Small and mid-sized fabrication shops weld brackets, frames and pipe joints in batches, and can't find enough welders. They need a six-axis robot arm for MIG/MAG welding that stands in a cell between two work tables and serves both. It works indoors, among spatter, dust and knocks. Operators know welding, not robotics, so the robot must not lose its position overnight.

The controller and welding source stand apart and aren't part of this job. The wire feeder and the spool may stand on the robot or beside it. Cost matters: this is a middle-priced product. Volume is 400 a year.

The maker is a machinery builder with CNC mills and lathes, sheet-metal work, painting and assembly. Regional suppliers offer castings, forgings, gears, plastics, rubber and surface treatment.

| Need | Target or limit |
|---|---|
| Payload | 6 kg, its centre up to 100 mm from the flange |
| Reach, first axis to wrist centre | 1,438 mm |
| Turning about the foot | ±150° |
| Speed | 150°/s arm, 300°/s wrist |
| Repeatability | ±0.1 mm |
| Any mount on the robot | feeder 150 N, torch cable 100 N, wire conduit 30 N |
| Mass as installed, with full spool | 250 kg (the shop's hoist) |
| Cell frame | steel top, 400 mm square; foot pattern four M16 on a 300 mm square |
| Tool side | shock sensor with Ø45 spigot, six M4 on Ø37, Ø4 pin; 350 A torch, Ø32 shank, Ø33 cable |
| Wire | 15 kg spool, Ø270 × 100 mm |
| Supply | single-phase 220 V |
| Protection | IP54 |
| Power failure | arm holds; position is kept |
| Welding current | no path through the robot |

**Design reasoning**

## What loads the arm

The worst case is the arm stretched level. The wrist centre is then 1.288 m from the shoulder axis (J2), so each kilogram there costs J2 9.81 × 1.288 = 12.6 N m. Mass far out decides the layout.

At the wrist, 6 kg centred 100 mm past the flange acts 200 mm from the wrist centre: 58.9 N × 0.2 m = 11.8 N m. If the mass lies 100 mm off the flange's axis, J6 sees 5.9 N m.

## Reaching 1,438 mm

J2 stands 150 mm ahead of J1 and 460 mm above the foot. The lower arm is 570 mm long. The wrist centre lies 710 mm along a forearm whose axis is 110 mm above the elbow axis (J3). Stretched, that gives 150 + 570 + √(710² + 110²) = 1,438 mm.

| Choice | Alternative | Why it loses |
|---|---|---|
| J3 motor and reducer at the elbow | Drive at the shoulder with a parallel link | Relieves J2 of 7.8 kg × 9.81 × 0.57 m = 44 N m, but adds a bar and pivots and restricts the elbow's 253° swing |
| Torch cable outside the forearm | Hollow wrist | A 33 mm cable needs far larger hollow reducers; the J4 unit chosen has a 19 mm bore, and J2 has no torque for heavier ones |
| Feeder on the elbow | Feeder beside the robot | Saves J2 about 22 N m, but the torch cable must then span the whole arm, with more drag on the wire |
| J1 motor beside the axis | Motor on the axis | Blocks the only path where cables twist instead of sweeping round the foot |

The outside cable has a price: with it fitted, programs use less of the J4, J5 and J6 ranges.

## Six drives

Every motor is a 220 V servo with a spring-applied brake and a multi-turn encoder. Cycloidal reducers drive J1 to J3. Strain-wave units drive the wrist. All bring their own main bearings, so the castings carry them on plain seats and bolt circles.

| Axis | Motor | Ratio | Rated torque | Needed |
|---|---|---|---|---|
| J1 | 1.5 kW | 106.5 | 405 N m | acceleration only |
| J2 | 1.5 kW | 121 | 412 N m | about 411, estimate |
| J3 | 750 W | 121 | 167 N m | about 141, estimate |
| J4 | 200 W | 80 | 27 N m | 11.8 plus the wrist |
| J5 | 100 W | 80 | 18 N m | 11.8 plus the wrist |
| J6 | 100 W | 50 | 11 N m | 5.9 |

At J2 the motor could give 4.77 × 121 × 0.8 = 462 N m, so the reducer sets the limit.

J1 uses a 22-tooth pinion and a 72-tooth gear ahead of a hollow reducer. J4 to J6 use toothed belts, so their motors can sit where there is room. J6's drive crosses the J5 axis through a mitre pair. Turning J5 therefore also turns J6's train, and the controller must correct for it.

## Bolting steel reducers to aluminium

Twelve M10 screws hold the lower arm on J2. At about 48 kN preload, a bare head on its 106 mm² ring of contact would press the casting with 450 MPa, which crushes A356. A 5 mm steel ring under the heads spreads the load of all twelve over about 5,770 mm², or 100 MPa on average.

## Stopping a runaway axis

Steel pins in polyurethane sleeves stand just past the programmed ranges of J1 to J3; the wrist axes have no stops. By drive torque alone, J1's pin is loaded hardest: 1,215 N m / 0.127 m = 9.6 kN, acting 13 mm from its seat. On a 20 mm pin with a 9 mm hole that is about 166 MPa. Heat-treated 42CrMo4 yields at 650 MPa or more, so the pins hold drive torque. After a crash at full speed the pin is replaced.

## Materials and processes at 400 a year

Sand-casting patterns pay at this volume; die-casting tools for pieces this large don't. Castings get about 1.5° draft, walls of about 8 mm on the large ones, and 3 mm of stock on most machined faces. Iron goes where mass helps or does no harm. Every casting past J2 is aluminium, as iron would weigh 2.6 times as much for the same walls.

| Pieces | Material | Process |
|---|---|---|
| Base, turret | ductile iron | sand cast, milled |
| Lower arm, elbow, forearm, wrist, covers | A356 | sand cast, milled |
| J1 gears | 16MnCr5 | hobbed, case-hardened |
| J4 hub and shaft, bearing seat, wrist cap, pulleys | 6061-T6 | turned |
| Tool flange, bevel shaft, stop pins | 42CrMo4 | turned |
| Mounting plate, spool bracket, straps | S235 | laser cut; bracket bent |
| Feeder plate, hatch cover | 6061-T6 | laser cut |
| Torch arm; torch clamp | 7075-T6; 6061-T6 | milled |
| Shaft shield | PA12 | powder printed |
| Gaskets; cushions | NBR | cut; moulded |

## Carrying wire, cable and torch

The torch cable hangs in a ring on a 12 mm rod. With 100 N at up to 0.41 m from the holder, the stress is 41 N m / 170 mm³ = 241 MPa. That is about the yield of 6061-T6, so this rod is heat-treated 42CrMo4. It dips about 10 mm.

The conduit's hanger carries only 30 N. At 0.33 m that gives 58 MPa, so aluminium will do and saves mass on the elbow.

The spool stands on the turret, where its 15 kg costs J2 nothing.

Phenolic spacers and bushes insulate the feeder. A 3 mm jacket insulates the torch in its clamp. Dowels and a key return the torch to its place after a change.

## Cables through moving joints

Eight lines rise through a 40 mm tube on the J1 axis and fill 416 of its 1,257 mm². A slack loop under the deck takes the twist. The trunks and gas hose then follow the lower arm in a 28 mm sleeve, gripped by three rubber cushions, and pass round J3 into the elbow. The wrist leads run through a guard tube inside the J4 shaft.

A lithium cell on a board behind the connector plate is to keep the encoders counting while the power is off; only the board and its lead are in the model yet.

## Assembly and service

1. The turret gets its J1 reducer on the bench, is lowered onto the base and bolted from below.
2. The mounting plate is dowelled and bolted to the foot. The J1 motor and J2 drive follow, then the lower arm.
3. The elbow is built on the bench and hung on J3.
4. The forearm is bolted to J4 through a 56 mm window in the fork's root.
5. The wrist, its motors and belts, the covers, the harness and the welding gear come last.

The elbow leads unplug behind a hatch. Belts are reached under three covers. J1 to J3 have grease and drain plugs, and every axis has a zero mark. Two dowels return the base to its place, and four M10 threads in the foot take eyebolts.

## Check against the brief

| Target | Verdict |
|---|---|
| 6 kg payload | Wrist drives: enough to hold it at rest, as J5, the tightest, carries 11.8 N m plus under 3 for the wrist itself, of 18; acceleration to be tested. J2: to be tested, with about 411 of 412 N m used at full reach, a margin smaller than the estimate's own error |
| Reach | Met, 1,438 mm |
| ±150° | Met, ±165° |
| Speed | J1 and J6 met, at 2,662 and at most 2,550 rpm of the rated 3,000. J2 and J3 need 3,025 rpm, J4 and J5 4,000 rpm, above rated speed: to be tested |
| ±0.1 mm | To be tested |
| Feeder mount 150 N | Missed at full reach: J2 needs about 470 N m (estimate), over its continuous rating; for shorter reaches only until J2 is enlarged |
| Torch cable 100 N | The rod holds it, at 241 MPa of at least 650. Missed at full reach: 100 N × 1.18 m adds 118 N m at J2, and about 61 N m at J3, over both continuous ratings |
| Wire conduit 30 N | The rod holds it, at 58 MPa against a yield of about 240. Missed at full reach: 30 N × 0.76 m adds 23 N m at J2, over its continuous rating |
| 250 kg | Met by estimate, 194 kg with mounting plate |
| Cell frame | Met: 360 mm plate, M16 on 300 mm; the connectors overhang the back |
| Tool side, spool | Met as drawn: Ø45 seat, six M4 on Ø37, Ø4 pin, Ø32 clamp, 35 mm ring for the cable, hub for a Ø270 × 100 mm spool |
| 220 V supply | All six motors are 220 V types. Their 4.15 kW together would draw about 19 A from one phase, before losses and at a power factor of 1; the controller's drives must be chosen for single-phase input |
| IP54 | To be tested; lip seals, O-rings and gaskets are fitted |
| Spatter, knocks | Open: the PE packing foam round the lower arm and forearm can burn and must come off before welding; the outside cables are to be tested |
| Power failure | Brakes and a board for the backup cell fitted; holding to be tested. Position isn't kept until the cell, its holder, fuse and plug are added |
| Current path | Insulated at feeder and torch; to be tested |
| Middle price | Not costed; suppliers' prices at 400 a year are needed before release |

J2's margin is the main weak spot. The conduit hanger is another: it can meet the J1 motor when the arm folds over backwards, and the floor when the forearm folds under. The controller must bar those corners.

## Too little torque for the mounts, stops unproven at speed, and no backup cell

- **J2** needs a larger reducer and a larger motor with brake, still for single-phase 220 V, at a cost in money and mass. With all three mounts loaded it must hold about 470 + 118 + 23 = 611 N m, plus what a heavier J3 adds.
- **J3** needs a larger reducer, for about 141 + 61 + 6 = 208 N m.
- **The stop pins**, their seats and what they strike must be worked out for the loaded arm's energy at full speed, with the new drives, and then tested. They may have to grow.
- **The backup cell**, its holder, fuse and plug must be added to the battery board.

None of this is in the model that follows yet, and all four hold up its release.

design.py (build123d, millimetres) builds the pieces and their assembly, and ends with product, the parts list, where each made piece names the folder of its shop programs. Its other words: bodies: what moves as one, the first standing still; joins: how the copies of a body hold; joints: a tree, each at 0 in the pose drawn; couples: gears, screws, belts and cables; cables: drawn only; order: each copy with the way it comes from, and how far; show: about six seconds of the product at work; stands: false if it is held, hung or bolted down; mounted: what a wall, door or bench holds; yearly: how many are made in a year; spec: the ratings, loads, sizes and flows of such a product; drives: what moves each axis; tools: tool points with their payload. Part 1 of 5:

FILE: design.py
"""Six-axis MIG/MAG welding robot: 6 kg payload, 1,438 mm reach, torch cable outside the forearm."""

from bisect import bisect
from functools import cache
from math import acos, atan2, cos, degrees, pi, radians, sin, sqrt, tan
from typing import NamedTuple

from build123d import *


# ---------------------------------------------------------------- axes and pose
J2_OUT, J2_UP = 150, 460  # the shoulder, from the J1 axis and from the floor
ARM = 570  # J2 to J3
RISE = 110  # J3 to the forearm's axis
FORE = 710  # J3 to the wrist centre, along the forearm
HAND = 100  # wrist centre to the tool flange
LEAN, DIP, ROLL, BEND = 11, 22, 8, 69  # lower arm from upright, forearm from level, J4, J5

# ---------------------------------------------------------------- shop sizes
STOCK = 3  # machining stock on castings
DRAFT = 1.5
PLUG_GRIP, CORED_GRIP = 0.2, 0.8  # what a rubber plug or grommet is larger all round than its hole: as usual, and where it must hold by itself in a cored hole
FIT = 0.04  # off a spigot that slides into an H7 bore
WIDE_FIT = 0.1  # off the large spigots of the cycloidal reducers
TIGHT, SLIDE = 0.008, 0.012  # one ring of each bearing is pressed (k5 journals, M6 seats); the other slides (H6 seats), so that no press goes through the balls
DOWEL, MARK = 4, 4  # ISO 2338 pins of the torch holder; zero marks: at an axis's zero, a key this wide goes into a slot on each side of the joint
LEAD = 0.5  # lead-in chamfer
EDGE_BREAK = 0.3  # on cut edges that a hand meets; small pieces are tumbled
SLOT_PLAY, SLOT_ROOM = 0.02, 1  # of a dowel in its slot: across, and to each end
PITCH = {3: 0.5, 4: 0.7, 5: 0.8, 6: 1, 8: 1.25, 10: 1.5, 12: 1.75, 14: 1, 16: 2, 24: 1.5, 32: 1.5, 36: 1.5}
TAP_DRILL = {3: 2.5, 4: 3.3, 5: 4.2, 6: 5, 8: 6.8, 10: 8.5, 12: 10.2, 14: 13, 16: 14, 36: 34.5}
CLEAR = {3: 3.4, 4: 4.5, 5: 5.5, 6: 6.6, 8: 9, 10: 11, 16: 18}
HEAD = {3: (5.5, 2.5), 4: (7, 3), 5: (8.5, 4), 6: (10, 5), 8: (13, 6), 10: (16, 8), 16: (24, 14)}  # ISO 4762: head, key
POINT, REAM = 140, 0.2  # carbide drills, and what they leave for the reamer
X, Y, Z = Vector(1, 0, 0), Vector(0, 1, 0), Vector(0, 0, 1)


def face(x, y, z, out, across=None):
    """A plane on a piece's surface; its z points out of the metal."""
    return Plane((x, y, z), x_dir=across or (Y if abs(out.X) > 0.9 else X), z_dir=out)


def polar(r, angle):
    return r * cos(radians(angle)), r * sin(radians(angle))


def pitch_circle(d, count, first=0):
    return [polar(d / 2, first + k * 360 / count) for k in range(count)]


def grid(xs, ys):
    return [(x, y) for x in xs for y in ys]


def oblong(x0, x1, y0, y1, r=0):
    return [(x0, y0, r), (x1, y0, r), (x1, y1, r), (x0, y1, r)]


def flipped(plane):
    return Plane(plane.origin, plane.x_dir, -plane.z_dir)


def along(plane, u, v=0):
    """The same plane, its origin moved within it."""
    return Plane(plane.from_local_coords((u, v, 0)), plane.x_dir, plane.z_dir)


class Holes(NamedTuple):
    """Drilled, reamed, tapped or flat-bottomed holes that go depth into a face."""
    face: Plane
    at: list
    d: float
    depth: float
    kind: str = "drill"  # drill, ream, tap or spot (a counterbore or spot face)
    through: bool = True
    above: float = 0  # rough metal that the tool meets before the face
    passage: float = 0  # how deep the drill goes, where that isn't as usual: on from a tapped hole into a room
    point: float = POINT


class Bore(NamedTuple):
    """A round seat, milled depth into a face."""
    face: Plane
    d: float
    depth: float
    lead: float = 0
    above: float = 0


class Pocket(NamedTuple):
    """A flat floor inside an outline, milled depth into a face."""
    face: Plane
    rim: list
    depth: float
    above: float = 0


def clear(on, at, size, depth, **more):
    return Holes(on, at, CLEAR[size], depth, **more)


def tapped(on, at, size, depth, through=False, **more):
    return Holes(on, at, size, depth, "tap", through, **more)


def spot(on, at, d, depth, above=0):
    return Holes(on, at, d, depth, "spot", False, above)


def reamed(on, at, d, depth, through=False):
    return Holes(on, at, d, depth, "ream", through)


def jig_reamed(on, at, d, depth):
    """A blind hole that is reamed right down to the drill's cone."""
    return Holes(on, at, d, depth, "ream", False, passage=depth)


def turned_by(plane, angle):
    """The same plane, turned about its own z."""
    return Plane(plane.origin, plane.from_local_coords((*polar(1, angle), 0)) - plane.origin, plane.z_dir)


def zero_mark(on, angle, r0, r1, depth=MARK):
    """A radial slot in a joint's face, from r0 out into the open at r1."""
    return Pocket(turned_by(on, angle), oblong(r0, r1, -MARK / 2, MARK / 2, MARK / 2), depth)


def dowel_slot(on, at, other, d, depth):
    """For one of two dowels: a slot that points at the other's round hole, so that their distance is free to scatter."""
    long, wide = d / 2 + SLOT_ROOM, (d + SLOT_PLAY) / 2
    return Pocket(turned_by(along(on, *at), degrees(atan2(other[1] - at[1], other[0] - at[0]))), oblong(-long, long, -wide, wide, wide), depth)


def drill_size(h):
    return TAP_DRILL[h.d] if h.kind == "tap" else h.d - REAM if h.kind == "ream" else h.d


def drill_depth(h):
    """How deep the drill's full diameter goes: three pitches past a blind thread, and 1 past a reamer."""
    return h.passage or h.depth + (0 if h.through else 3 * PITCH[h.d] if h.kind == "tap" else 1 if h.kind == "ream" else 0)


# ---------------------------------------------------------------- outlines and bodies
def corners(points):
    """Each corner (x, y, radius) of a closed outline as the start, middle and end of its fillet."""
    out = []
    for a, b, c in zip([points[-1], *points], points, [*points[1:], points[0]]):
        p, r = Vector(*b[:2]), b[2] if len(b) > 2 else 0
        u, v = (Vector(*a[:2]) - p).normalized(), (Vector(*c[:2]) - p).normalized()
        half = radians(u.get_angle(v)) / 2
        out.append((p + u * (r / tan(half)), p + (u + v).normalized() * (r / sin(half) - r), p + v * (r / tan(half)), r) if r else (p, p, p, 0))
    return out


def outline(points):
    """A flat face inside corners (x, y) or (x, y, radius)."""
    turns, edges = corners(points), []
    for (start, middle, end, r), following in zip(turns, [*turns[1:], turns[0]]):
        if r:
            edges.append(Edge.make_three_point_arc(start, middle, end))
        if (following[0] - end).length > 1e-6:
            edges.append(Edge.make_line(end, following[0]))
    made = Face(Wire(edges))
    return made if made.normal_at().Z > 0 else -made


def inset(points, by):
    """A convex outline, drawn anticlockwise, moved inward."""
    out = []
    for a, b, c in zip([points[-1], *points], points, [*points[1:], points[0]]):
        p = Vector(*b[:2])
        u, v = (Vector(*a[:2]) - p).normalized(), (Vector(*c[:2]) - p).normalized()
        q = p + (u + v).normalized() * (by / sin(radians(u.get_angle(v)) / 2))
        out.append((q.X, q.Y, max((b[2] if len(b) > 2 else 0) - by, 0)))
    return out


def spun(profile, on=Plane.XY):
    """A profile (radius, height) turned about a plane's z."""
    return on * Solid.revolve(Plane.XZ * outline(profile), 360, Axis.Z)


def spin(profile, on=Plane.XY, mode=Mode.ADD):
    revolve(on * (Plane.XZ * outline(profile)), Axis(on.origin, on.z_dir), mode=mode)


def rod(d, z0, z1, on=Plane.XY, mode=Mode.ADD, bore=0, edge=0):
    """A cylinder or ring along a plane's z, its outer edges chamfered."""
    rim = [(d / 2 - edge, z0), (d / 2, z0 + edge), (d / 2, z1 - edge), (d / 2 - edge, z1)] if edge else [(d / 2, z0), (d / 2, z1)]
    spin([(bore / 2, z0), *rim, (bore / 2, z1)], on, mode)


def slab(points, z0, z1, on=Plane.XY, mode=Mode.ADD, taper=0):
    """An outline extruded along a plane's z; with taper it narrows toward z1."""
    if taper:
        loft([on.offset(z0) * outline(points), on.offset(z1) * outline(inset(points, abs(z1 - z0) * tan(radians(taper))))], ruled=True, mode=mode)
    else:
        extrude(on.offset(z0) * outline(points), z1 - z0, dir=on.z_dir, mode=mode)


def cutters(f):
    """The metal that a machined feature takes away."""
    if isinstance(f, Pocket):
        return [Solid.extrude(f.face.offset(-f.depth) * outline(f.rim), f.face.z_dir * (f.depth + f.above))]
    r = f.d / 2
    if isinstance(f, Bore):
        mouth = [(r, -f.lead), (r + f.lead, 0)] if f.lead else [(r, f.above)]
        return [spun([(0, -f.depth), (r, -f.depth), *mouth, (0, mouth[-1][1])], f.face)]
    core, deep = drill_size(f) / 2, drill_depth(f)
    tip = [(0, -deep)] if f.through or f.kind == "spot" else [(0, -deep - core / tan(radians(f.point / 2)))]
    pilot = [(core, -deep), (core, -f.depth)] if deep > f.depth else []
    one = spun([*tip, *pilot, (r, -f.depth), (r, f.above), (0, f.above)])
    return [f.face.location * Pos(*p) * one for p in f.at]


def machine(*features):
    """Cuts bores, pockets and holes from the piece being built."""
    tools = [tool for f in features for tool in cutters(f)]
    add(tools[0].fuse(*tools[1:]) if tools[1:] else tools, mode=Mode.SUBTRACT, clean=False)


def skim(on):
    """Faces off all that stands above a plane."""
    split(bisect_by=on, keep=Keep.BOTTOM)


def section(s, a0, a1, b0, b1, r0, r1, mid):
    """A rounded section at station s. Its sides lean in from the parting, at height mid, by the draft."""
    mid = (b0 + b1) / 2 if mid is None else mid
    low, high = (tan(radians(DRAFT)) * h for h in (mid - b0, b1 - mid))
    rim = [(a1, mid), (a1 - high, b1, r1), (a0 + high, b1, r1), (a0, mid), (a0 + low, b0, r0), (a1 - low, b0, r0)]
    return (Plane.YZ.offset(s) * outline(rim)).outer_wire()


def lofted(rows, on=Plane.XY, mid=0, steps=12, span=None):
    """A smooth body along x through rows (station, across from, to, height from, to, radius below, above).
    Its sections lie at even steps on curves through the rows that never overshoot them."""
    gaps = [b[0] - a[0] for a, b in zip(rows, rows[1:])]
    rates = [[(v - u) / h for u, v in zip(a, b)] for a, b, h in zip(rows, rows[1:], gaps)]
    slopes = [rates[0], *([2 * p * q / (p + q) if p * q > 0 else 0 for p, q in zip(a, b)] for a, b in zip(rates, rates[1:])), rates[-1]]
    wires, (first, last) = [], span or (rows[0][0], rows[-1][0])
    for i in range(steps + 1):
        s = first + (last - first) * i / steps
        k = min(bisect([r[0] for r in rows], s) - 1, len(gaps) - 1)
        t, h = (s - rows[k][0]) / gaps[k], gaps[k]
        row = [(1 + 2 * t) * (1 - t) ** 2 * a + t * (1 - t) ** 2 * h * p + t * t * (3 - 2 * t) * b + t * t * (t - 1) * h * q
               for a, b, p, q in zip(rows[k], rows[k + 1], slopes[k], slopes[k + 1])]
        wires.append(on * section(*row, mid))
    return Solid.make_loft(wires)


def grown(rows, by):
    return [(s, a0 - by, a1 + by, b0 - by, b1 + by, r0 + by, r1 + by) for s, a0, a1, b0, b1, r0, r1 in rows]


UPWARD = Plane((0, 0, 0), x_dir=Z, z_dir=Y)  # stations along z, across x, height y
FLANK = Plane.XZ  # draws in x and z; its own z is -y


class Servo(NamedTuple):
    side: float
    length: float
    pilot: float
    pcd: float
    screw: int
    shaft: float
    reach: float
    flange: float

    @property
    def holes(self):
        return pitch_circle(self.pcd, 4, 45)


class Reducer(NamedTuple):
    """Heights count from the back of the flange toward the output."""
    flange: float
    thick: float
    pilot: float
    back: float
    front: float
    pcd: float
    count: int
    screw: int
    out: float
    out_face: float
    out_pcd: float
    out_count: int
    out_screw: int
    core: float  # the input's diameter inside the unit

    @property
    def holes(self):
        return pitch_circle(self.pcd, self.count, 180 / self.count)

    @property
    def out_holes(self):
        return pitch_circle(self.out_pcd, self.out_count)


SERVO_1500 = Servo(100, 182, 95, 115, 8, 19, 55, 10)
SERVO_750 = Servo(80, 149, 70, 90, 6, 19, 35, 8)
SERVO_200 = Servo(60, 116, 50, 70, 5, 14, 30, 10)
SERVO_100 = Servo(40, 106, 30, 46, 4, 8, 25, 8)
MOTOR_PILOT, KEY, FLAT = 3, 6, 0.5  # pilot height; DIN 6885 key of the 19 shafts; depth of set-screw flats
RV50C = Reducer(222, 25, 182, 11, 38, 204, 8, 10, 160, 48, 118, 9, 10, 70)
J1_HOLLOW, J1_INPUT_END = 50, 1  # the size 50C's hollow, through carrier and input; the input ends at this height, in a bearing in the carrier's back
J1_SHOULDER = 80  # the bore of the carrier's shoulder, on which that bearing's outer ring stands
RV40E = Reducer(190, 24, 160, 33, 32, 175, 16, 8, 140, 43, 110, 12, 10, 32)
RV20E = Reducer(145, 20, 123, 25, 27, 135, 16, 6, 105, 38, 78, 9, 8, 30)
WAVE25 = Reducer(85, 14, 68, 8, 22, 77, 10, 4, 58, 26, 44, 8, 5, 30)
WAVE20 = Reducer(70, 10, 56, 4, 14, 64, 8, 3, 48, 24, 34, 6, 5, 20)
WAVE17 = Reducer(62, 12, 48, 6, 22, 56, 8, 3, 40, 26, 28, 6, 4, 16)
CORD, FOOT_CORD = 2, 4  # O-rings, squeezed by a fifth
PILOT_DEEP = MOTOR_PILOT + 0.8 * CORD  # a motor's pilot squeezes an O-ring in the corner of its seat
B6813, B6808, B6805, B6703, B6900 = (65, 85, 10), (40, 52, 7), (25, 37, 7), (17, 23, 4), (10, 22, 6)  # bore, outside, width
B6806, B6801, B688 = (30, 42, 7), (12, 21, 5), (8, 16, 5)  # the strain wave units are of the input shaft type, and bring these
SEAL_J1, SEAL_J4, SEAL_J5, SEAL_J6 = (45, 72, 8), (70, 90, 8), (48, 56, 5), (50, 62, 7)

# ================================================================ base
FOOT, FOOT_T, ANCHORS = 340, 20, 300
BASE_R, BASE_H, WALL = 158, 188, 8
DECK_TOP, DECK_UNDER, BOSS_R = 112, 94, 92  # the J1 reducer's seat
BOX_BACK, BOX_W, BOX_H = -200, 74, 176  # connector box
BOX_MOUTH = oblong(-56, 56, 16, 160, 6)
TUBE_D, TUBE_BORE, TUBE_TOP, TUBE_SEAT = SEAL_J1[0], 40, 234, 56  # the cable tube, and the seat of its spigot in the deck
ANCHOR_AT = grid((-ANCHORS / 2, ANCHORS / 2), (-ANCHORS / 2, ANCHORS / 2))
TUBE_SCREWS = pitch_circle(70, 4, 45)
PANEL_SCREWS = [*grid((-63, 63), (10, 88, 166)), (0, 9), (0, 168)]
BASE_SOLE, BASE_RIM, BASE_BACK = face(0, 0, 0, -Z), face(0, 0, BASE_H, Z), face(BOX_BACK, 0, 0, -X, -Y)
DECK, UNDER_DECK = face(0, 0, DECK_TOP + 4, Z), face(0, 0, DECK_UNDER, -Z)
BASE_PADS = [Bore(DECK, 2 * BOSS_R + 8, 0, above=STOCK), Bore(UNDER_DECK, 2 * BOSS_R - 30, 0, above=STOCK)]
BASE_SEAT = Bore(DECK, RV50C.out, 4, LEAD)
BASE_TUBE_BORE = Bore(UNDER_DECK, TUBE_SEAT, DECK_TOP - DECK_UNDER, 1)
BASE_J1_HOLES = clear(UNDER_DECK, RV50C.out_holes, 10, DECK_TOP - DECK_UNDER)
BASE_TUBE_TAPS = tapped(UNDER_DECK, TUBE_SCREWS, 5, 10)
BASE_SPOTS = spot(face(0, 0, FOOT_T, Z), ANCHOR_AT, 32, 0, STOCK)
BASE_ANCHORS = clear(face(0, 0, FOOT_T, Z), ANCHOR_AT, 16, FOOT_T)
BASE_PANEL_TAPS = tapped(BASE_BACK, PANEL_SCREWS, 5, 10)
BASE_EARTH_TAP = tapped(UNDER_DECK, [(-69, 0)], 5, 11)
BASE_GAS_TAP = tapped(face(-168, BOX_W, 36, Y), [(0, 0)], 14, 12, True)  # M14 x 1
FOOT_RING, FOOT_GROOVE_W, FOOT_GROOVE_DEEP = 308, 5, 0.8 * FOOT_CORD  # seals the sole
FOOT_DOWEL, FOOT_DOWELS, EYEBOLTS = 10, [(150, -112), (-150, 112)], grid((-115, 115), (-150, 150))  # the folded robot is lifted by four M10 eyebolts
SOLE_DOWELS = [(x, -y) for x, y in FOOT_DOWELS]  # one stands in a hole and one in a slot
BASE_DOWEL_HOLE = reamed(BASE_SOLE, SOLE_DOWELS[1:], FOOT_DOWEL, 16)
BASE_DOWEL_SLOT = dowel_slot(BASE_SOLE, *SOLE_DOWELS, FOOT_DOWEL, BASE_DOWEL_HOLE.depth)
BASE_EYEBOLT_SPOTS = BASE_SPOTS._replace(at=EYEBOLTS)
BASE_EYEBOLT_TAPS = tapped(BASE_SPOTS.face, EYEBOLTS, 10, FOOT_T, True)
LUG_TOP, J1_MARK_ANGLE = 156, -45  # the lug meets the turret's buffer 3 degrees past each end of J1
BASE_MARK = zero_mark(BASE_RIM, J1_MARK_ANGLE, 149, 161)
# J1's grease goes in through the turret's roof, and out under the reducer along a rib of the deck
DRAIN_ANGLE, DRAIN_Z, DRAIN_R = 100, 103, 35
DRAIN = face(*polar(BASE_R - 2, DRAIN_ANGLE), DRAIN_Z, Vector(*polar(1, DRAIN_ANGLE)), Z)
BASE_DRAIN_TAP = tapped(DRAIN, [(0, 0)], 12, 16, above=1, passage=BASE_R - 2 - DRAIN_R, point=118)
BASE_DRAIN_HOLE = Holes(face(0, 0, DECK_TOP, Z), [polar(DRAIN_R, DRAIN_ANGLE)], 8, DECK_TOP - DRAIN_Z, through=False)
BASE_SUMP = Bore(BASE_DRAIN_HOLE.face, 82, 2)  # leads the grease from the reducer's hollow to the drain, inside the carrier's O-ring
# the J1 cables lie in a slack loop under the deck, up to a clip
LOOP_R, LOOP_Z, LOOP_BEND, LOOP_START, LOOP_END, BUNDLE = 125, 20, 50, 160, 118, 34
LOOP_CLIP = turned_by(face(*polar(LOOP_R - BUNDLE / 2 - 12, LOOP_END), LOOP_Z + BUNDLE / 2 + 2, -Z), 90 - LOOP_END)
BASE_CLIP_SPOT = spot(LOOP_CLIP, [(0, 0)], 32, 0, STOCK)
BASE_CLIP_TAP = tapped(LOOP_CLIP, [(0, 0)], 6, 12)


@cache
def base_outside():
    with BuildPart() as p:
        slab(oblong(-FOOT / 2, FOOT / 2, -FOOT / 2, FOOT / 2, 20), -STOCK, FOOT_T + 2, taper=DRAFT)
        spin([(0, 10), (BASE_R + 9, 10), (BASE_R + 9, FOOT_T + 2), (BASE_R, FOOT_T + 2, 7), (BASE_R - 3.5, BASE_H + STOCK), (0, BASE_H + STOCK)])
        slab([(-BOX_W, -STOCK), (BOX_W, -STOCK), (BOX_W - 3.5, BOX_H, 8), (3.5 - BOX_W, BOX_H, 8)], BOX_BACK - STOCK, -110, Plane.YZ)
        # the well in which the J1 reducer turns, the lug that stops J1, and the drain's rib
        inner, top = BASE_R - WALL - 4, DECK_TOP + 4 + STOCK
        spin([(0, top), (BOSS_R - 1, top), (BOSS_R + 1, DECK_TOP - 5, 5), (inner - 2, DECK_TOP - 5, 8), (inner + 1, BASE_H + 10), (0, BASE_H + 10)], mode=Mode.SUBTRACT)
        slab(oblong(-153, -114, -13.5, 13.5, 4), DECK_TOP - 10, LUG_TOP, taper=2)
        rod(22, -74, -4, DRAIN)
    return p.part


@cache
def base_room():
    inner = BASE_R - WALL
    with BuildPart() as p:
        slab(oblong(-BOX_W + 11, BOX_W - 11, 8, BOX_H - 9, 8), BOX_BACK + 17, -110, Plane.YZ)
        rod(2 * BASE_R - 4, 88, BOX_H, mode=Mode.SUBTRACT)
        slab(BOX_MOUTH, BOX_BACK - STOCK - 1, BOX_BACK + 20, Plane.YZ)
        spin([(0, -STOCK - 1), (inner, -STOCK - 1), (inner - 2, DECK_UNDER + 3, 8), (BOSS_R - 10, DECK_UNDER + 3, 4), (BOSS_R - 17, DECK_UNDER - STOCK, 4),
              (TUBE_SEAT / 2 - STOCK, DECK_UNDER - STOCK), (TUBE_SEAT / 2 - STOCK, DECK_TOP + 10), (0, DECK_TOP + 10)])
        for angle in range(45, 360, 90):  # ribs under the deck, toward the anchor bolts
            slab([(BOSS_R - 6, DECK_UNDER + 6), (BOSS_R - 6, DECK_UNDER - 2), (inner + 2, 24), (inner + 2, DECK_UNDER + 6)], -4, 4, FLANK.rotated((0, 0, angle)), Mode.SUBTRACT)
        rod(22, -78, 0, DRAIN, Mode.SUBTRACT)
        spin([(0, STOCK), (10, STOCK), (12, -62), (0, -62)], LOOP_CLIP, Mode.SUBTRACT)
    return p.part


def make_base():
    with BuildPart() as p:
        add(base_outside())
        add(base_room(), mode=Mode.SUBTRACT)
        for plane in (BASE_SOLE, BASE_RIM, BASE_BACK):
            skim(plane)
        machine(*BASE_PADS, BASE_SEAT, BASE_TUBE_BORE, BASE_J1_HOLES, BASE_TUBE_TAPS, BASE_SPOTS, BASE_ANCHORS, BASE_PANEL_TAPS, BASE_EARTH_TAP, BASE_GAS_TAP,
                BASE_DOWEL_HOLE, BASE_DOWEL_SLOT, BASE_EYEBOLT_SPOTS, BASE_EYEBOLT_TAPS, BASE_MARK, BASE_DRAIN_TAP, BASE_DRAIN_HOLE, BASE_SUMP, BASE_CLIP_SPOT, BASE_CLIP_TAP)
        rod(FOOT_RING + 2 * FOOT_GROOVE_W, 0, FOOT_GROOVE_DEEP, mode=Mode.SUBTRACT, bore=FOOT_RING)
    return p.part


# ================================================================ turret
DISC_R, DISC_LOW, DISC_UNDER, DISC_TOP = 155, BASE_H + 3, 208, 224
SKIRT_Z, SKIRT_R = DECK_TOP + RV50C.out_face, 116
RING_R, RING_FACE, RING_BACK = 105, -162, -67
J2_SEAT_Y, J2_MOTOR_Y = -129, -75
MODULE, PINION_TEETH, GEAR_TEETH, GEAR_Z, GEAR_W = 2, 22, 72, 188, 16  # J1 spur stage
J1_CENTRES, J1_MOTOR_ANGLE, J1_MOTOR_Z = MODULE * (PINION_TEETH + GEAR_TEETH) / 2, 135, 244
BRACKET_Z, NECK_TOP = 228, 243
PEDESTAL = [(212, -62, 128, -104, 42, 38, 14), (245, -40, 148, -122, 26, 26, 12), (300, 4, 176, -137, -14, 18, 12),
            (360, 42, 210, -149, -54, 14, 12), (415, 62, 232, -155, -70, 12, 10), (J2_UP, 66, 234, -155, -72, 12, 10)]
HORN = [(-74, 198, 14), (66, 198, 12), (66, 258, 9), (8, 260, 50), (-40, 322, 14), (-74, 306, 14)]  # the cable trough's outer wall, in x and z
HORN_OUT, HORN_IN, TROUGH_TOP = -214, -98, 247
WEB_WINDOW, WEB_WINDOW_D, WEB_FACE, WEB_WALL = (28, 270), 38, -106, 14
WEB_PORT = face(WEB_WINDOW[0], -126, WEB_WINDOW[1], -Y)  # the harness sleeve's elbow stands here
STOP_D, STOP_SUNK, J1_STOP_R, J2_STOP_R = 20, 20, 127, 128
J2_STOPS = [polar(J2_STOP_R, angle) for angle in (-92, 212)]  # met just past the ends of the range
BRACKET_SCREWS, TURRET_EARTHS = [(22, 128), (62, 112)], [(-96, -34), (-92, -76)]
SKIRT, GEAR_ROOF = face(0, 0, SKIRT_Z, -Z), face(0, 0, DISC_UNDER + 1, -Z)
J1_MOTOR = face(*polar(J1_CENTRES, J1_MOTOR_ANGLE), J1_MOTOR_Z, Z, Vector(*polar(1, J1_MOTOR_ANGLE)))
RING, J2_SEAT, J2_MOTOR = face(J2_OUT, RING_FACE, J2_UP, -Y), face(J2_OUT, J2_SEAT_Y, J2_UP, -Y), face(J2_OUT, J2_MOTOR_Y, J2_UP, Y, -X)
BRACKET_PAD = face(0, 0, BRACKET_Z, Z)
TURRET_GATE = face(0, DISC_R - 1.5, DISC_LOW, Y)  # the flat where the gate is milled off
TURRET_SKIRT = Bore(SKIRT, 2 * SKIRT_R + 8, 0, above=STOCK)
TURRET_J1_PILOT = Bore(SKIRT, RV50C.pilot, RV50C.back + 2, LEAD)
TURRET_GEAR_ROOM = Bore(SKIRT, 160, DISC_UNDER + 1 - SKIRT_Z)
TURRET_BEARING = Bore(GEAR_ROOF, B6813[1] + SLIDE, B6813[2] + 2, LEAD)
TURRET_SEAL = Bore(GEAR_ROOF.offset(-TURRET_BEARING.depth), SEAL_J1[1], SEAL_J1[2] + 3, LEAD)
TURRET_NECK = Bore(GEAR_ROOF, TUBE_SEAT + 6, NECK_TOP + 2 - GEAR_ROOF.origin.Z)
TURRET_J1_TAPS = tapped(SKIRT, RV50C.holes, 10, 23)
TURRET_J1_STOP_FACE = Bore(along(SKIRT, J1_STOP_R), 44, 0, above=STOCK)
TURRET_J1_STOP_SEAT = spot(TURRET_J1_STOP_FACE.face, [(0, 0)], STOP_D, STOP_SUNK)
TURRET_J1_STOP_TAP = tapped(TURRET_J1_STOP_FACE.face.offset(-STOP_SUNK), [(0, 0)], 8, 16)
TURRET_MOTOR_PAD = Pocket(J1_MOTOR, oblong(-58, 62, -62, 62, 12), 0, STOCK)
TURRET_MOTOR_PILOT = Bore(J1_MOTOR, SERVO_1500.pilot, PILOT_DEEP, LEAD)
TURRET_PINION_ROOM = Bore(J1_MOTOR, 54, J1_MOTOR_Z - 176)
TURRET_MOTOR_TAPS = tapped(J1_MOTOR, SERVO_1500.holes, 8, 17)
TURRET_SPOTS = spot(BRACKET_PAD, [*BRACKET_SCREWS, *TURRET_EARTHS], 32, 0, STOCK)
TURRET_EARTH_TAP = tapped(BRACKET_PAD, TURRET_EARTHS, 5, 11)
TURRET_BRACKET_TAPS = tapped(BRACKET_PAD, BRACKET_SCREWS, 8, 14)
TURRET_RING_FACE = Bore(RING, 2 * RING_R + 10, 0, above=STOCK)
TURRET_J2_RECESS = Bore(RING, RV40E.flange + 2, J2_SEAT_Y - RING_FACE, LEAD)
TURRET_J2_PILOT = Bore(J2_SEAT, RV40E.pilot, RV40E.back + 2, LEAD)
TURRET_J2_TAPS = tapped(J2_SEAT, RV40E.holes, 8, 18)
TURRET_STOP_FACES = [Bore(along(RING, *at), 64, 0, above=STOCK) for at in J2_STOPS]
TURRET_STOP_SEATS = spot(RING, J2_STOPS, STOP_D, STOP_SUNK)
TURRET_STOP_TAPS = tapped(RING.offset(-STOP_SUNK), J2_STOPS, 8, 16)
TURRET_J2_DISH = Bore(J2_MOTOR.offset(RING_BACK - J2_MOTOR_Y), 146, RING_BACK - J2_MOTOR_Y, above=4)
TURRET_J2_MOTOR_PILOT = Bore(J2_MOTOR, SERVO_1500.pilot, PILOT_DEEP, LEAD)
TURRET_J2_SHAFT_HOLE = Bore(J2_MOTOR, 44, 22)
TURRET_J2_MOTOR_TAPS = tapped(J2_MOTOR, SERVO_1500.holes, 8, 12)
# grease goes in and out by M10 plugs; those of J2 lead to pockets that open on the back of the reducer
J2_GREASE_Y, J2_GREASE_R = -91, 68
TURRET_GREASE_POCKETS = spot(J2_SEAT.offset(-TURRET_J2_PILOT.depth), [polar(J2_GREASE_R, angle) for angle in (90, 180)], 20, 9)
TURRET_PLUGS = [tapped(face(J2_OUT, J2_GREASE_Y, J2_UP + RING_R + 12, Z), [(0, 0)], 10, 14, above=2, passage=RING_R + 12 - J2_GREASE_R),
                tapped(face(J2_OUT - RING_R - 1, J2_GREASE_Y, J2_UP, -X), [(0, 0)], 10, 14, above=2, passage=RING_R + 1 - J2_GREASE_R),
                tapped(face(0, 0, DISC_TOP + 2, Z), [(-62, -28), (40, 55)], 10, 18, True, above=2)]
TURRET_GROMMET = Holes(face(HORN[1][0], -178, 228, X), [(0, 0)], 24, 10, above=1)
TURRET_CLIP_TAP = tapped(face(164, -8, 250, X), [(0, 0)], 6, 12, above=2)
DISC_RIM = face(0, 0, DISC_LOW, -Z)
TURRET_MARKS = [zero_mark(DISC_RIM, -J1_MARK_ANGLE, 150, 164), zero_mark(RING, 180, 99, 112)]


@cache
def turret_casting():
    with BuildPart() as p:
        # pedestal: a web under the ring, and a gusset in front that reaches over the disc's middle
        add(lofted(PEDESTAL, UPWARD, None, 10))
        slab([(-90, 200), (106, 200), (128, 246, 60), (186, 356, 20), (186, 420), (-90, 420)], -70, 58, FLANK, Mode.SUBTRACT)
        slab([(-38, 222, 6), (110, 222, 6), (128, 250, 60), (180, 348, 10), (66, 364, 10), (24, 300, 80)], 40, -WEB_FACE, FLANK, Mode.SUBTRACT)
        rod(54, -WEB_WALL, 0, WEB_PORT)
        spin([(0, -50), (28, -50), (28, -WEB_WALL), (WEB_WINDOW_D / 2, -WEB_WALL), (WEB_WINDOW_D / 2, 0), (25, 0), (27, 20), (0, 20)], WEB_PORT, Mode.SUBTRACT)
        # ring for the J2 reducer, with a grease boss on top and an ear for each stop pin
        deep, back = J2_SEAT_Y - RING_FACE, RING_BACK - RING_FACE
        spin([(0, STOCK), (RING_R - 1, STOCK), (RING_R + 1, -back, 10), (0, -back - 2)], RING)
        fillet(p.edges(Select.NEW), 10)
        spin([(0, -20), (15, -20), (13, 12, 3), (0, 12)], TURRET_PLUGS[0].face.offset(-12))
        for x, z in J2_STOPS:
            slab([(96, -24), (J2_STOP_R + 18, -17, 16), (J2_STOP_R + 18, 17, 16), (96, 24)], -45, STOCK, RING.rotated((0, -degrees(atan2(z, x)), 0)))
        spin([(0, 10), (RV40E.flange / 2 - 2, 10), (RV40E.flange / 2 - 2, STOCK - deep, 3), (RV40E.pilot / 2 - STOCK, STOCK - deep),
              (RV40E.pilot / 2 - STOCK, STOCK - deep - RV40E.back - 2, 3), (19, STOCK - deep - RV40E.back - 2), (19, -back - 10), (0, -back - 10)], RING, Mode.SUBTRACT)
        rod(22, -24, 0, TURRET_CLIP_TAP.face)
        # cable trough
        slab(HORN, -HORN_OUT - WALL - 6, -HORN_OUT, FLANK)
        fillet(p.faces().sort_by(Axis.Y)[0].edges(), 7)
        back, front = HORN[0][0], HORN[1][0]
        slab([*HORN[:2], (front, TROUGH_TOP, 2), (front - WALL, TROUGH_TOP, 2), (front - WALL, DISC_UNDER, 6), (back + WALL, DISC_UNDER, 6), (back + WALL, TROUGH_TOP, 2), (back, TROUGH_TOP, 2)],
             -HORN_IN, -HORN_OUT - WALL - 6, FLANK)
        # disc, with the skirt that stands on the J1 reducer
        spin([(TUBE_SEAT / 2, SKIRT_Z - STOCK), (SKIRT_R - 1, SKIRT_Z - STOCK), (SKIRT_R + 1, DISC_UNDER, 4), (DISC_R - WALL, DISC_UNDER, 4), (DISC_R - WALL + 1, DISC_LOW), (DISC_R - 0.5, DISC_LOW),
              (DISC_R, DISC_UNDER), (DISC_R - 0.5, DISC_TOP - 1, 8), (54, DISC_TOP + 2, 4), (50, NECK_TOP, 4), (TUBE_SEAT / 2, NECK_TOP)])
        # the boss of J1's stop pin, and the rib over the zero mark
        slab(oblong(105, J1_STOP_R + 17, -18, 18, 14), DISC_UNDER + 2, SKIRT_Z - STOCK, taper=DRAFT)
        for end in (DISC_LOW, DISC_TOP - 3):
            slab(oblong(DISC_R - 5, DISC_R + 3.5, -6, 6, 2), DISC_UNDER, end, turned_by(Plane.XY, J1_MARK_ANGLE), taper=DRAFT)
        slab(oblong(130, DISC_R - 3, -10, 10, 3), DISC_UNDER + 2, DISC_LOW + 1, taper=DRAFT)
        spin([(0, 170), (34, 170, 3), (35.5, DISC_TOP - 4), (0, DISC_TOP - 4)], J1_MOTOR.offset(-J1_MOTOR_Z))
        slab(oblong(-54, 54, -54, 54, 14), DISC_TOP - 8 - J1_MOTOR_Z, STOCK, J1_MOTOR, taper=2)
        for x, y in TURRET_SPOTS.at:
            spin([(0, -12), (16, -12), (14, STOCK), (0, STOCK)], BRACKET_PAD.shift_origin((x, y, BRACKET_Z)))
        spin([(0, SKIRT_Z - STOCK), (RV50C.pilot / 2 - 2.5, SKIRT_Z - STOCK), (RV50C.pilot / 2 - STOCK, SKIRT_Z + 10), (77, SKIRT_Z + 10), (76, DISC_UNDER - 2, 3), (0, DISC_UNDER - 2)], mode=Mode.SUBTRACT)
    return p.part


def make_turret():
    with BuildPart() as p:
        add(turret_casting())
        skim(TURRET_GATE)
        machine(TURRET_SKIRT, TURRET_J1_PILOT, TURRET_GEAR_ROOM, TURRET_BEARING, TURRET_SEAL, TURRET_NECK, TURRET_J1_TAPS, TURRET_J1_STOP_FACE, TURRET_J1_STOP_SEAT, TURRET_J1_STOP_TAP,
                TURRET_MOTOR_PAD, TURRET_MOTOR_PILOT, TURRET_PINION_ROOM, TURRET_MOTOR_TAPS, TURRET_SPOTS, TURRET_BRACKET_TAPS, TURRET_EARTH_TAP,
                TURRET_RING_FACE, TURRET_J2_RECESS, TURRET_J2_PILOT, TURRET_J2_TAPS, *TURRET_STOP_FACES, TURRET_STOP_SEATS, TURRET_STOP_TAPS,
                TURRET_J2_DISH, TURRET_J2_MOTOR_PILOT, TURRET_J2_SHAFT_HOLE, TURRET_J2_MOTOR_TAPS, TURRET_GREASE_POCKETS, *TURRET_PLUGS, TURRET_GROMMET, TURRET_CLIP_TAP, *TURRET_MARKS)
    return p.part


# ================================================================ lower arm: origin on J2, z toward J3
ARM_PARTING, ARM_J2_FACE, ARM_J3_FACE = -169, RING_FACE - 1, -117
HUB2_R, HUB2_OUT, HUB3_R, HUB3_OUT = 97, -203, 73, -178
J2_OUT_Y, J3_SEAT_Y = J2_SEAT_Y - RV40E.out_face, -88
J3_OUT_Y, ARM_WEB = J3_SEAT_Y - RV20E.out_face, 16
BEAM = [(0, -93, 93, -200, -164, 10, 3), (50, -87, 87, -217, -164, 10, 3), (110, -66, 66, -238, -164, 8, 3), (178, -53, 53, -241, -153, 7, 9),
        (280, -48, 48, -241, -141, 7, 14), (400, -48, 48, -241, -130, 7, 14), (432, -50, 50, -234, -127, 8, 14), (478, -57, 57, -194, -121, 11, 12),
        (525, -66, 66, -181, -119, 8, 8), (ARM, -69, 69, -176, -119, 5, 6)]
BEAM_ROOM = [(112, -54, 54, -196, -173, 8, 8), (178, -44, 44, -197, -161, 8, 6), (280, -40, 40, -197, -149, 8, 6), (400, -40, 40, -196, -138, 8, 6), (484, -47, 47, -174, -130, 8, 8)]
CHANNEL_W, CHANNEL_FLOOR, STRAP_Y = 54, -205, -238
CORE_WINDOWS, WINDOW_D, STRAPS, STRAP_SCREW_X = (165, 345), 32, (205, 300, 388), 35  # core windows
HUB2, HUB3 = face(0, ARM_J2_FACE, 0, Y), face(0, ARM_J3_FACE, ARM, Y)
HUB2_FLOOR, HUB3_FLOOR, STRAP_FACE = face(0, J2_OUT_Y - ARM_WEB, 0, -Y), face(0, J3_OUT_Y - ARM_WEB, ARM, -Y), face(0, STRAP_Y, 0, -Y)
ARM_GATE = face(0, ARM_J2_FACE, 1.5 - HUB2_R, -Z)  # the flat where the gate is milled off
ARM_FACES = [Bore(HUB2, 2 * HUB2_R + 10, 0, above=STOCK), Bore(HUB3, 2 * HUB3_R + 10, 0, above=STOCK)]
ARM_PILOTS = [Bore(HUB2, RV40E.out, ARM_J2_FACE - J2_OUT_Y, LEAD), Bore(HUB3, RV20E.out, ARM_J3_FACE - J3_OUT_Y, LEAD)]
ARM_FLOORS = [Bore(HUB2_FLOOR, 132, 0, above=STOCK + 2), Bore(HUB3_FLOOR, 96, 0, above=STOCK + 2)]
ARM_HOLES = [clear(HUB2_FLOOR, RV40E.out_holes, 10, ARM_WEB), clear(HUB3_FLOOR, RV20E.out_holes, 8, ARM_WEB)]
ARM_STRAP_SEATS = [Pocket(STRAP_FACE, oblong(-64, 64, z - 11, z + 11, 9), 0, 5) for z in STRAPS]
ARM_STRAP_TAPS = tapped(STRAP_FACE, grid((-STRAP_SCREW_X, STRAP_SCREW_X), STRAPS), 5, 11)
ARM_EARTH_SEAT = Pocket(along(STRAP_FACE, STRAP_SCREW_X, STRAPS[0] + 52), oblong(-17, 29, -22, 9, 9), 0, 5)  # past the first strap, which grips the wire
ARM_EARTH_TAP = tapped(ARM_EARTH_SEAT.face, [(0, 0)], 5, 11)
ARM_MARKS = [zero_mark(hub, 180, r - 10, r + 7) for hub, r in ((HUB2, HUB2_R), (HUB3, HUB3_R))]


@cache
def arm_outside():
    with BuildPart() as p:
        add(lofted(BEAM, UPWARD, ARM_PARTING, 18))
        for hub, r, out, round_ in ((HUB2, HUB2_R, HUB2_OUT, 10), (HUB3, HUB3_R, HUB3_OUT, 7)):
            split_at, end = ARM_PARTING - hub.origin.Y, out - hub.origin.Y
            lean = tan(radians(DRAFT))
            spin([(0, STOCK), (r - lean * (STOCK - split_at), STOCK), (r, split_at), (r - lean * (split_at - end), end, round_), (0, end)], hub)
        # bolt wells, and the channel in which the harness lies
        for floor in ARM_FLOORS:
            spin([(0, STOCK), (floor.d / 2 + 2, STOCK, 5), (floor.d / 2 + 5, 70), (0, 70)], floor.face, Mode.SUBTRACT)
        half = CHANNEL_W / 2
        slab([(1 - half, CHANNEL_FLOOR, 8), (half - 1, CHANNEL_FLOOR, 8), (half + 1, -260), (-half - 1, -260)], 30, 505, mode=Mode.SUBTRACT)
    return p.part


@cache
def arm_room():
    with BuildPart() as p:
        add(lofted(BEAM_ROOM, UPWARD, None, 8))
        for z in CORE_WINDOWS:
            rod(WINDOW_D, 184, 2 - CHANNEL_FLOOR, FLANK.shift_origin((0, 0, z)))
    return p.part


def make_lower_arm():
    with BuildPart() as p:
        add(arm_outside())
        add(arm_room(), mode=Mode.SUBTRACT)
        skim(ARM_GATE)
        machine(*ARM_FACES, *ARM_PILOTS, *ARM_FLOORS, *ARM_HOLES, *ARM_STRAP_SEATS, ARM_STRAP_TAPS, ARM_EARTH_SEAT, ARM_EARTH_TAP, *ARM_MARKS)
    return p.part


# ================================================================ elbow housing: origin on J3, x along the forearm
DRUM_R, DRUM_FACE, DRUM_BACK, J3_MOTOR_Y = 82, ARM_J3_FACE + 1, 8, -42
ELBOW_BACK, CASE_FLOOR, CASE_FRONT, NOSE_END, J4_SEAT_X, ELBOW_TOP = -72, -48, -36, 335, 303, 184
J4_CENTRES, SHIELD_ROOM = 109.6, 2  # for a 350-5M belt, and for the flange of the shield round the J4 shaft
NOSE = [(CASE_FRONT - 4, RISE - 61, RISE + 61, -65, 65, 20, 20), (50, RISE - 63, RISE + 63, -67, 67, 22, 22), (100, RISE - 63, RISE + 63, -66, 66, 38, 38),
        (160, RISE - 58, RISE + 58, -59, 59, 54, 54), (250, RISE - 54, RISE + 54, -54, 54, 51, 51), (NOSE_END - 12, RISE - 52, RISE + 52, -52, 52, 49, 49)]
NOSE_ROOM = [(CASE_FRONT, RISE - 53, RISE + 53, -57, 57, 14, 14), (50, RISE - 55, RISE + 55, -59, 59, 16, 16), (100, RISE - 55, RISE + 55, -58, 58, 31, 31),
             (160, RISE - 50, RISE + 50, -51, 51, 46, 46), (250, RISE - 45, RISE + 45, -45, 45, 42, 42), (286, RISE - 35, RISE + 35, -35, 35, 32, 32)]
CHIN = [(20, -70, 70, -6, 74, 5, 20), (62, -50, 80, -6, 72, 5, 22), (105, 10, 90, -6, 58, 5, 22), (165, 56, 100, -6, 24, 5, 12)]  # blends the drum into the nose
BELT_CASE = [(-66, -62, 20), (70, -62, 60), (163, -49, 20), (163, 49, 20), (70, 62, 60), (-66, 62, 20)]  # in y and z, about J4
CASE_SCREWS = [*grid((-20, 60), (-57, 57)), (-61, 0), (158, 0), *grid((125,), (-49.3, 49.3))]
PLATE_SCREWS = grid((40, 168), (-16, 16))
J3_STOP_R, J3_STOP_ANGLE = 104, 46.5  # one pin, met just past both ends of the range
J3_STOP = polar(J3_STOP_R, J3_STOP_ANGLE)
DRUM, J3_SEAT, J3_MOTOR = face(0, DRUM_FACE, 0, -Y), face(0, J3_SEAT_Y, 0, -Y), face(0, J3_MOTOR_Y, 0, Y)
CASE, NOSE_FACE, J4_SEAT = face(ELBOW_BACK, 0, RISE, X), face(NOSE_END, 0, RISE, X), face(J4_SEAT_X, 0, RISE, X)
CASE_RIM, BULKHEAD = flipped(CASE), face(CASE_FLOOR, 0, RISE, -X)
J4_MOTOR, ELBOW_PAD = face(CASE_FRONT, J4_CENTRES, RISE, -X), face(0, 0, ELBOW_TOP, Z)
HARNESS_PORT = face(56, -84, RISE + 18, -Y)  # with J3 folded back, the sleeve passes beside the lower arm
# hand hole in the left side, where the trunks branch
HATCH_FACE, HATCH = face(160, 70, RISE, Y), oblong(-60, 60, -42, 42, 14)
HATCH_WINDOW, HATCH_SCREWS = inset(HATCH, 12), [*grid((-51, 51), (-33, 33)), (0, -36), (0, 36)]
ELBOW_HATCH_FACE = Pocket(HATCH_FACE, inset(HATCH, -3), 0, STOCK + 2)
ELBOW_HATCH_TAPS = tapped(HATCH_FACE, HATCH_SCREWS, 4, 9)
ELBOW_DRUM_FACE = Bore(DRUM, 2 * DRUM_R + 6, 0, above=STOCK)
ELBOW_J3_RECESS = Bore(DRUM, RV20E.flange + 2, J3_SEAT_Y - DRUM_FACE, LEAD)
ELBOW_J3_PILOT = Bore(J3_SEAT, RV20E.pilot, RV20E.back + 2, LEAD)
ELBOW_J3_TAPS = tapped(J3_SEAT, RV20E.holes, 6, 17)
ELBOW_STOP_FACE = Bore(along(DRUM, *J3_STOP), 48, 0, above=STOCK)
ELBOW_STOP_SEAT = spot(DRUM, [J3_STOP], STOP_D, STOP_SUNK)
ELBOW_STOP_TAP = tapped(DRUM.offset(-STOP_SUNK), [J3_STOP], 8, 16)
ELBOW_PORT_SPOT = Bore(HARNESS_PORT, 54, 0, above=STOCK)
ELBOW_PORT = tapped(HARNESS_PORT, [(0, 0)], 36, 14, passage=34)
ELBOW_J3_MOTOR_SEAT = Bore(J3_MOTOR, 84, 0, above=STOCK + 1)
ELBOW_J3_MOTOR_CORNERS = spot(J3_MOTOR, grid((-25, 25), (-25, 25)), 40, 0, STOCK + 1)
ELBOW_J3_MOTOR_PILOT = Bore(J3_MOTOR, SERVO_750.pilot, PILOT_DEEP, LEAD)
ELBOW_J3_SHAFT_HOLE = Bore(J3_MOTOR, 42, 22)
ELBOW_J3_MOTOR_TAPS = tapped(J3_MOTOR, SERVO_750.holes, 6, 10)
ELBOW_EAR_FACE = Pocket(face(CASE_FRONT, 72, RISE, Y), oblong(0, 24, -80, 80), 0, 94)
ELBOW_CASE_RIM = Pocket(CASE_RIM, inset(BELT_CASE, -4), 0, STOCK)
ELBOW_CASE_ROOM = Pocket(CASE_RIM, inset(BELT_CASE, 10), CASE_FLOOR - ELBOW_BACK)
ELBOW_BEARING = Bore(BULKHEAD, B6805[1] + SLIDE, CASE_FRONT - CASE_FLOOR + 2, LEAD)
ELBOW_J4_MOTOR_HOLE = Bore(BULKHEAD.shift_origin((CASE_FLOOR, J4_CENTRES, RISE)), SERVO_200.pilot + 4, 13)
ELBOW_J4_MOTOR_SLOTS = [Pocket(ELBOW_J4_MOTOR_HOLE.face, oblong(u - 4.75, u + 4.75, v - 2.75, v + 2.75, 2.75), 13) for u, v in SERVO_200.holes]
ELBOW_COVER_TAPS = tapped(CASE_RIM, CASE_SCREWS, 4, 11)
ELBOW_EARTH_TAP = tapped(BULKHEAD, [(20, -40)], 5, CASE_FRONT - CASE_FLOOR, True)
ELBOW_NOSE_FACE = Bore(NOSE_FACE, 116, 0, above=STOCK)
ELBOW_SEAL_SEAT = Bore(NOSE_FACE, SEAL_J4[1], SEAL_J4[2], LEAD)
ELBOW_J4_RECESS = Bore(NOSE_FACE, WAVE25.flange + 1, NOSE_END - J4_SEAT_X)

ELBOW_J4_PILOT = Bore(J4_SEAT, WAVE25.pilot, WAVE25.back + SHIELD_ROOM, LEAD)
ELBOW_J4_TAPS = tapped(J4_SEAT, WAVE25.holes, 4, 10)
ELBOW_TOP_FACE = Pocket(ELBOW_PAD, oblong(-60, 254, -50, 50, 12), 0, STOCK)
ELBOW_PLATE_TAPS = tapped(ELBOW_PAD, PLATE_SCREWS, 8, 13)
J3_GREASE_Y, J3_GREASE_R, J3_GREASE_ANGLES = -58, 52, (180, 270)  # as at J2
ELBOW_GREASE_POCKETS = spot(J3_SEAT.offset(-ELBOW_J3_PILOT.depth), [polar(J3_GREASE_R, angle) for angle in J3_GREASE_ANGLES], 16, 9)
ELBOW_PLUGS = [tapped(face(x, J3_GREASE_Y, z, Vector(x, 0, z).normalized(), Y), [(0, 0)], 10, 14, above=2, passage=DRUM_R + 1 - J3_GREASE_R)
               for x, z in (polar(DRUM_R + 1, angle) for angle in J3_GREASE_ANGLES)]
J4_MARK_ANGLE = 135
ELBOW_MARKS = [zero_mark(DRUM, 180, 76, 89), zero_mark(NOSE_FACE, J4_MARK_ANGLE, 47.5, 61)]
MOTOR_DISH = [(-73, -73, 72), (28, -73, 55), (120, 46, 8), (-73, 46, 34)]  # round the J3 motor, in x and z
CABLE_WINDOW, CABLE_WINDOW_D = (42, 0), 26  # in y and z: inside the belt's loop, so that the belt comes off over the wrist leads


@cache
def elbow_outside():
    lean = tan(radians(DRAFT))
    with BuildPart() as p:
        add(lofted(NOSE, FLANK))
        add(lofted(CHIN, FLANK, 0, 8))
        spin([(0, -24), (50, -24), (55, -16, 4), (55, STOCK), (0, STOCK)], NOSE_FACE)
        add(lofted([(62, RISE - 66, RISE + 67, -73, 73, 26, 26), (70, RISE - 67, RISE + 68, -75, 75, 28, 28), (88, RISE - 67, RISE + 68, -75, 75, 34, 34),
                    (104, RISE - 60, RISE + 60, -62, 62, 38, 38)], FLANK, 0, 6))  # collar round the nose's root
        spin([(0, STOCK), (DRUM_R, STOCK), (DRUM_R - lean * DRUM_FACE, DRUM_FACE), (DRUM_R - lean * (DRUM_FACE + DRUM_BACK), DRUM_FACE - DRUM_BACK, 6), (0, DRUM_FACE - DRUM_BACK)], DRUM)
        slab(BELT_CASE, -STOCK, CASE_FRONT - ELBOW_BACK + STOCK, CASE)
        # the saddle that carries the feeder plate, and bosses for the stop pin, the harness and the hand hole
        slab([(-44, -34, 10), (240, -34, 16), (240, 34, 16), (-44, 34, 10)], -30, STOCK, ELBOW_PAD, taper=12)
        spin([(0, STOCK), (17, STOCK), (19, -70), (0, -70)], ELBOW_STOP_FACE.face)
        slab(oblong(DRUM_R - 6, J3_STOP_R, -9, 9), -70, STOCK, DRUM.rotated((0, -J3_STOP_ANGLE, 0)), taper=DRAFT)
        spin([(0, STOCK), (23, STOCK), (25, -26), (0, -26)], HARNESS_PORT)
        slab(inset(HATCH, -1.5), -44, STOCK, HATCH_FACE, taper=DRAFT)
    return p.part


@cache
def elbow_rooms():
    """The room that runs from the belt case through the nose, and the one through the drum."""
    with BuildPart() as nose:
        add(lofted(NOSE_ROOM, FLANK))
        spin([(0, -24), (WAVE25.pilot / 2 - STOCK, -24), (WAVE25.pilot / 2 - STOCK, STOCK), (WAVE25.flange / 2 - 2, STOCK), (WAVE25.flange / 2 - 2, 36), (0, 36)], J4_SEAT)
        slab(inset(BELT_CASE, 10 + 2), -STOCK - 1, CASE_FLOOR - ELBOW_BACK - STOCK, CASE)
        rod(31, 10, 44, CASE)
        slab(HATCH_WINDOW, -50, STOCK + 3, HATCH_FACE)
        rod(CABLE_WINDOW_D, 10, 44, CASE.shift_origin((ELBOW_BACK, CABLE_WINDOW[0], RISE + CABLE_WINDOW[1])))
    deep, wall = J3_SEAT_Y - DRUM_FACE, DRUM_FACE - J3_MOTOR_Y
    with BuildPart() as drum:
        spin([(0, STOCK + 1), (RV20E.flange / 2 - 2, STOCK + 1), (RV20E.flange / 2 - 2, STOCK - deep, 3), (RV20E.pilot / 2 - STOCK, STOCK - deep),
              (RV20E.pilot / 2 - STOCK, STOCK - deep - RV20E.back - 2, 3), (18, STOCK - deep - RV20E.back - 2), (18, wall - STOCK), (0, wall - STOCK)], DRUM)
        slab(MOTOR_DISH, -DRUM_BACK - 1, -J3_MOTOR_Y - STOCK, FLANK)
    return nose.part, drum.part


def make_elbow():
    with BuildPart() as p:
        add(elbow_outside())
        add(elbow_rooms(), mode=Mode.SUBTRACT)
        machine(ELBOW_NOSE_FACE, ELBOW_DRUM_FACE, ELBOW_J3_RECESS, ELBOW_J3_PILOT, ELBOW_J3_TAPS, ELBOW_STOP_FACE, ELBOW_STOP_SEAT, ELBOW_STOP_TAP, ELBOW_PORT_SPOT, ELBOW_PORT,
                ELBOW_J3_MOTOR_SEAT, ELBOW_J3_MOTOR_CORNERS, ELBOW_J3_MOTOR_PILOT, ELBOW_J3_SHAFT_HOLE, ELBOW_J3_MOTOR_TAPS, ELBOW_EAR_FACE,
                ELBOW_CASE_RIM, ELBOW_CASE_ROOM, ELBOW_BEARING, ELBOW_J4_MOTOR_HOLE, *ELBOW_J4_MOTOR_SLOTS, ELBOW_COVER_TAPS, ELBOW_EARTH_TAP,
                ELBOW_SEAL_SEAT, ELBOW_J4_RECESS, ELBOW_J4_PILOT, ELBOW_J4_TAPS, ELBOW_TOP_FACE, ELBOW_PLATE_TAPS, ELBOW_GREASE_POCKETS, *ELBOW_PLUGS,
                ELBOW_HATCH_FACE, ELBOW_HATCH_TAPS, *ELBOW_MARKS)
    return p.part


# ---------------------------------------------------------------- elbow cover: z = 0 on its gasket
HOOD_H, HOOD_WALL, GASKET, LUG = 42, 5, 1, 8
HOOD_SPOTS = spot(face(0, 0, LUG, Z), CASE_SCREWS, 12, 0, HOOD_H)
HOOD_HOLES = clear(face(0, 0, LUG, Z), CASE_SCREWS, 4, LUG)


@cache
def hood_casting():
    with BuildPart() as p:
        slab(BELT_CASE, -2, HOOD_H, taper=4)
        fillet(p.faces().sort_by(Axis.Z)[-1].edges(), 14)
        with BuildPart(mode=Mode.SUBTRACT) as room:
            slab(inset(BELT_CASE, 9), -3, HOOD_H - HOOD_WALL, taper=2)
            fillet(room.faces().sort_by(Axis.Z)[-1].edges(), 8)
        for u, v in CASE_SCREWS:  # metal behind each screw's scallop
            with BuildPart(mode=Mode.PRIVATE) as boss:
                spin([(0, -2), (9, -2), (10.5, HOOD_H), (0, HOOD_H)], Plane((u, v, 0)))
                add(room.part, mode=Mode.INTERSECT)
            add(boss.part)
    return p.part


def make_elbow_cover():
    with BuildPart() as p:
        add(hood_casting())
        skim(face(0, 0, 0, -Z))
        machine(HOOD_SPOTS, HOOD_HOLES)
    return p.part


# ================================================================ forearm: origin on J4 above J3, x toward the wrist
NECK_X, NECK_R, NECK_BORE, NECK_DEEP = 348, 52, 76, 9
FORK_R, FORK_BACK, FORK_SIDE, FORK_FLOOR, FORK_GAP, FORK_ROOT = 51, 478, 72, 52, 43, FORE - 128
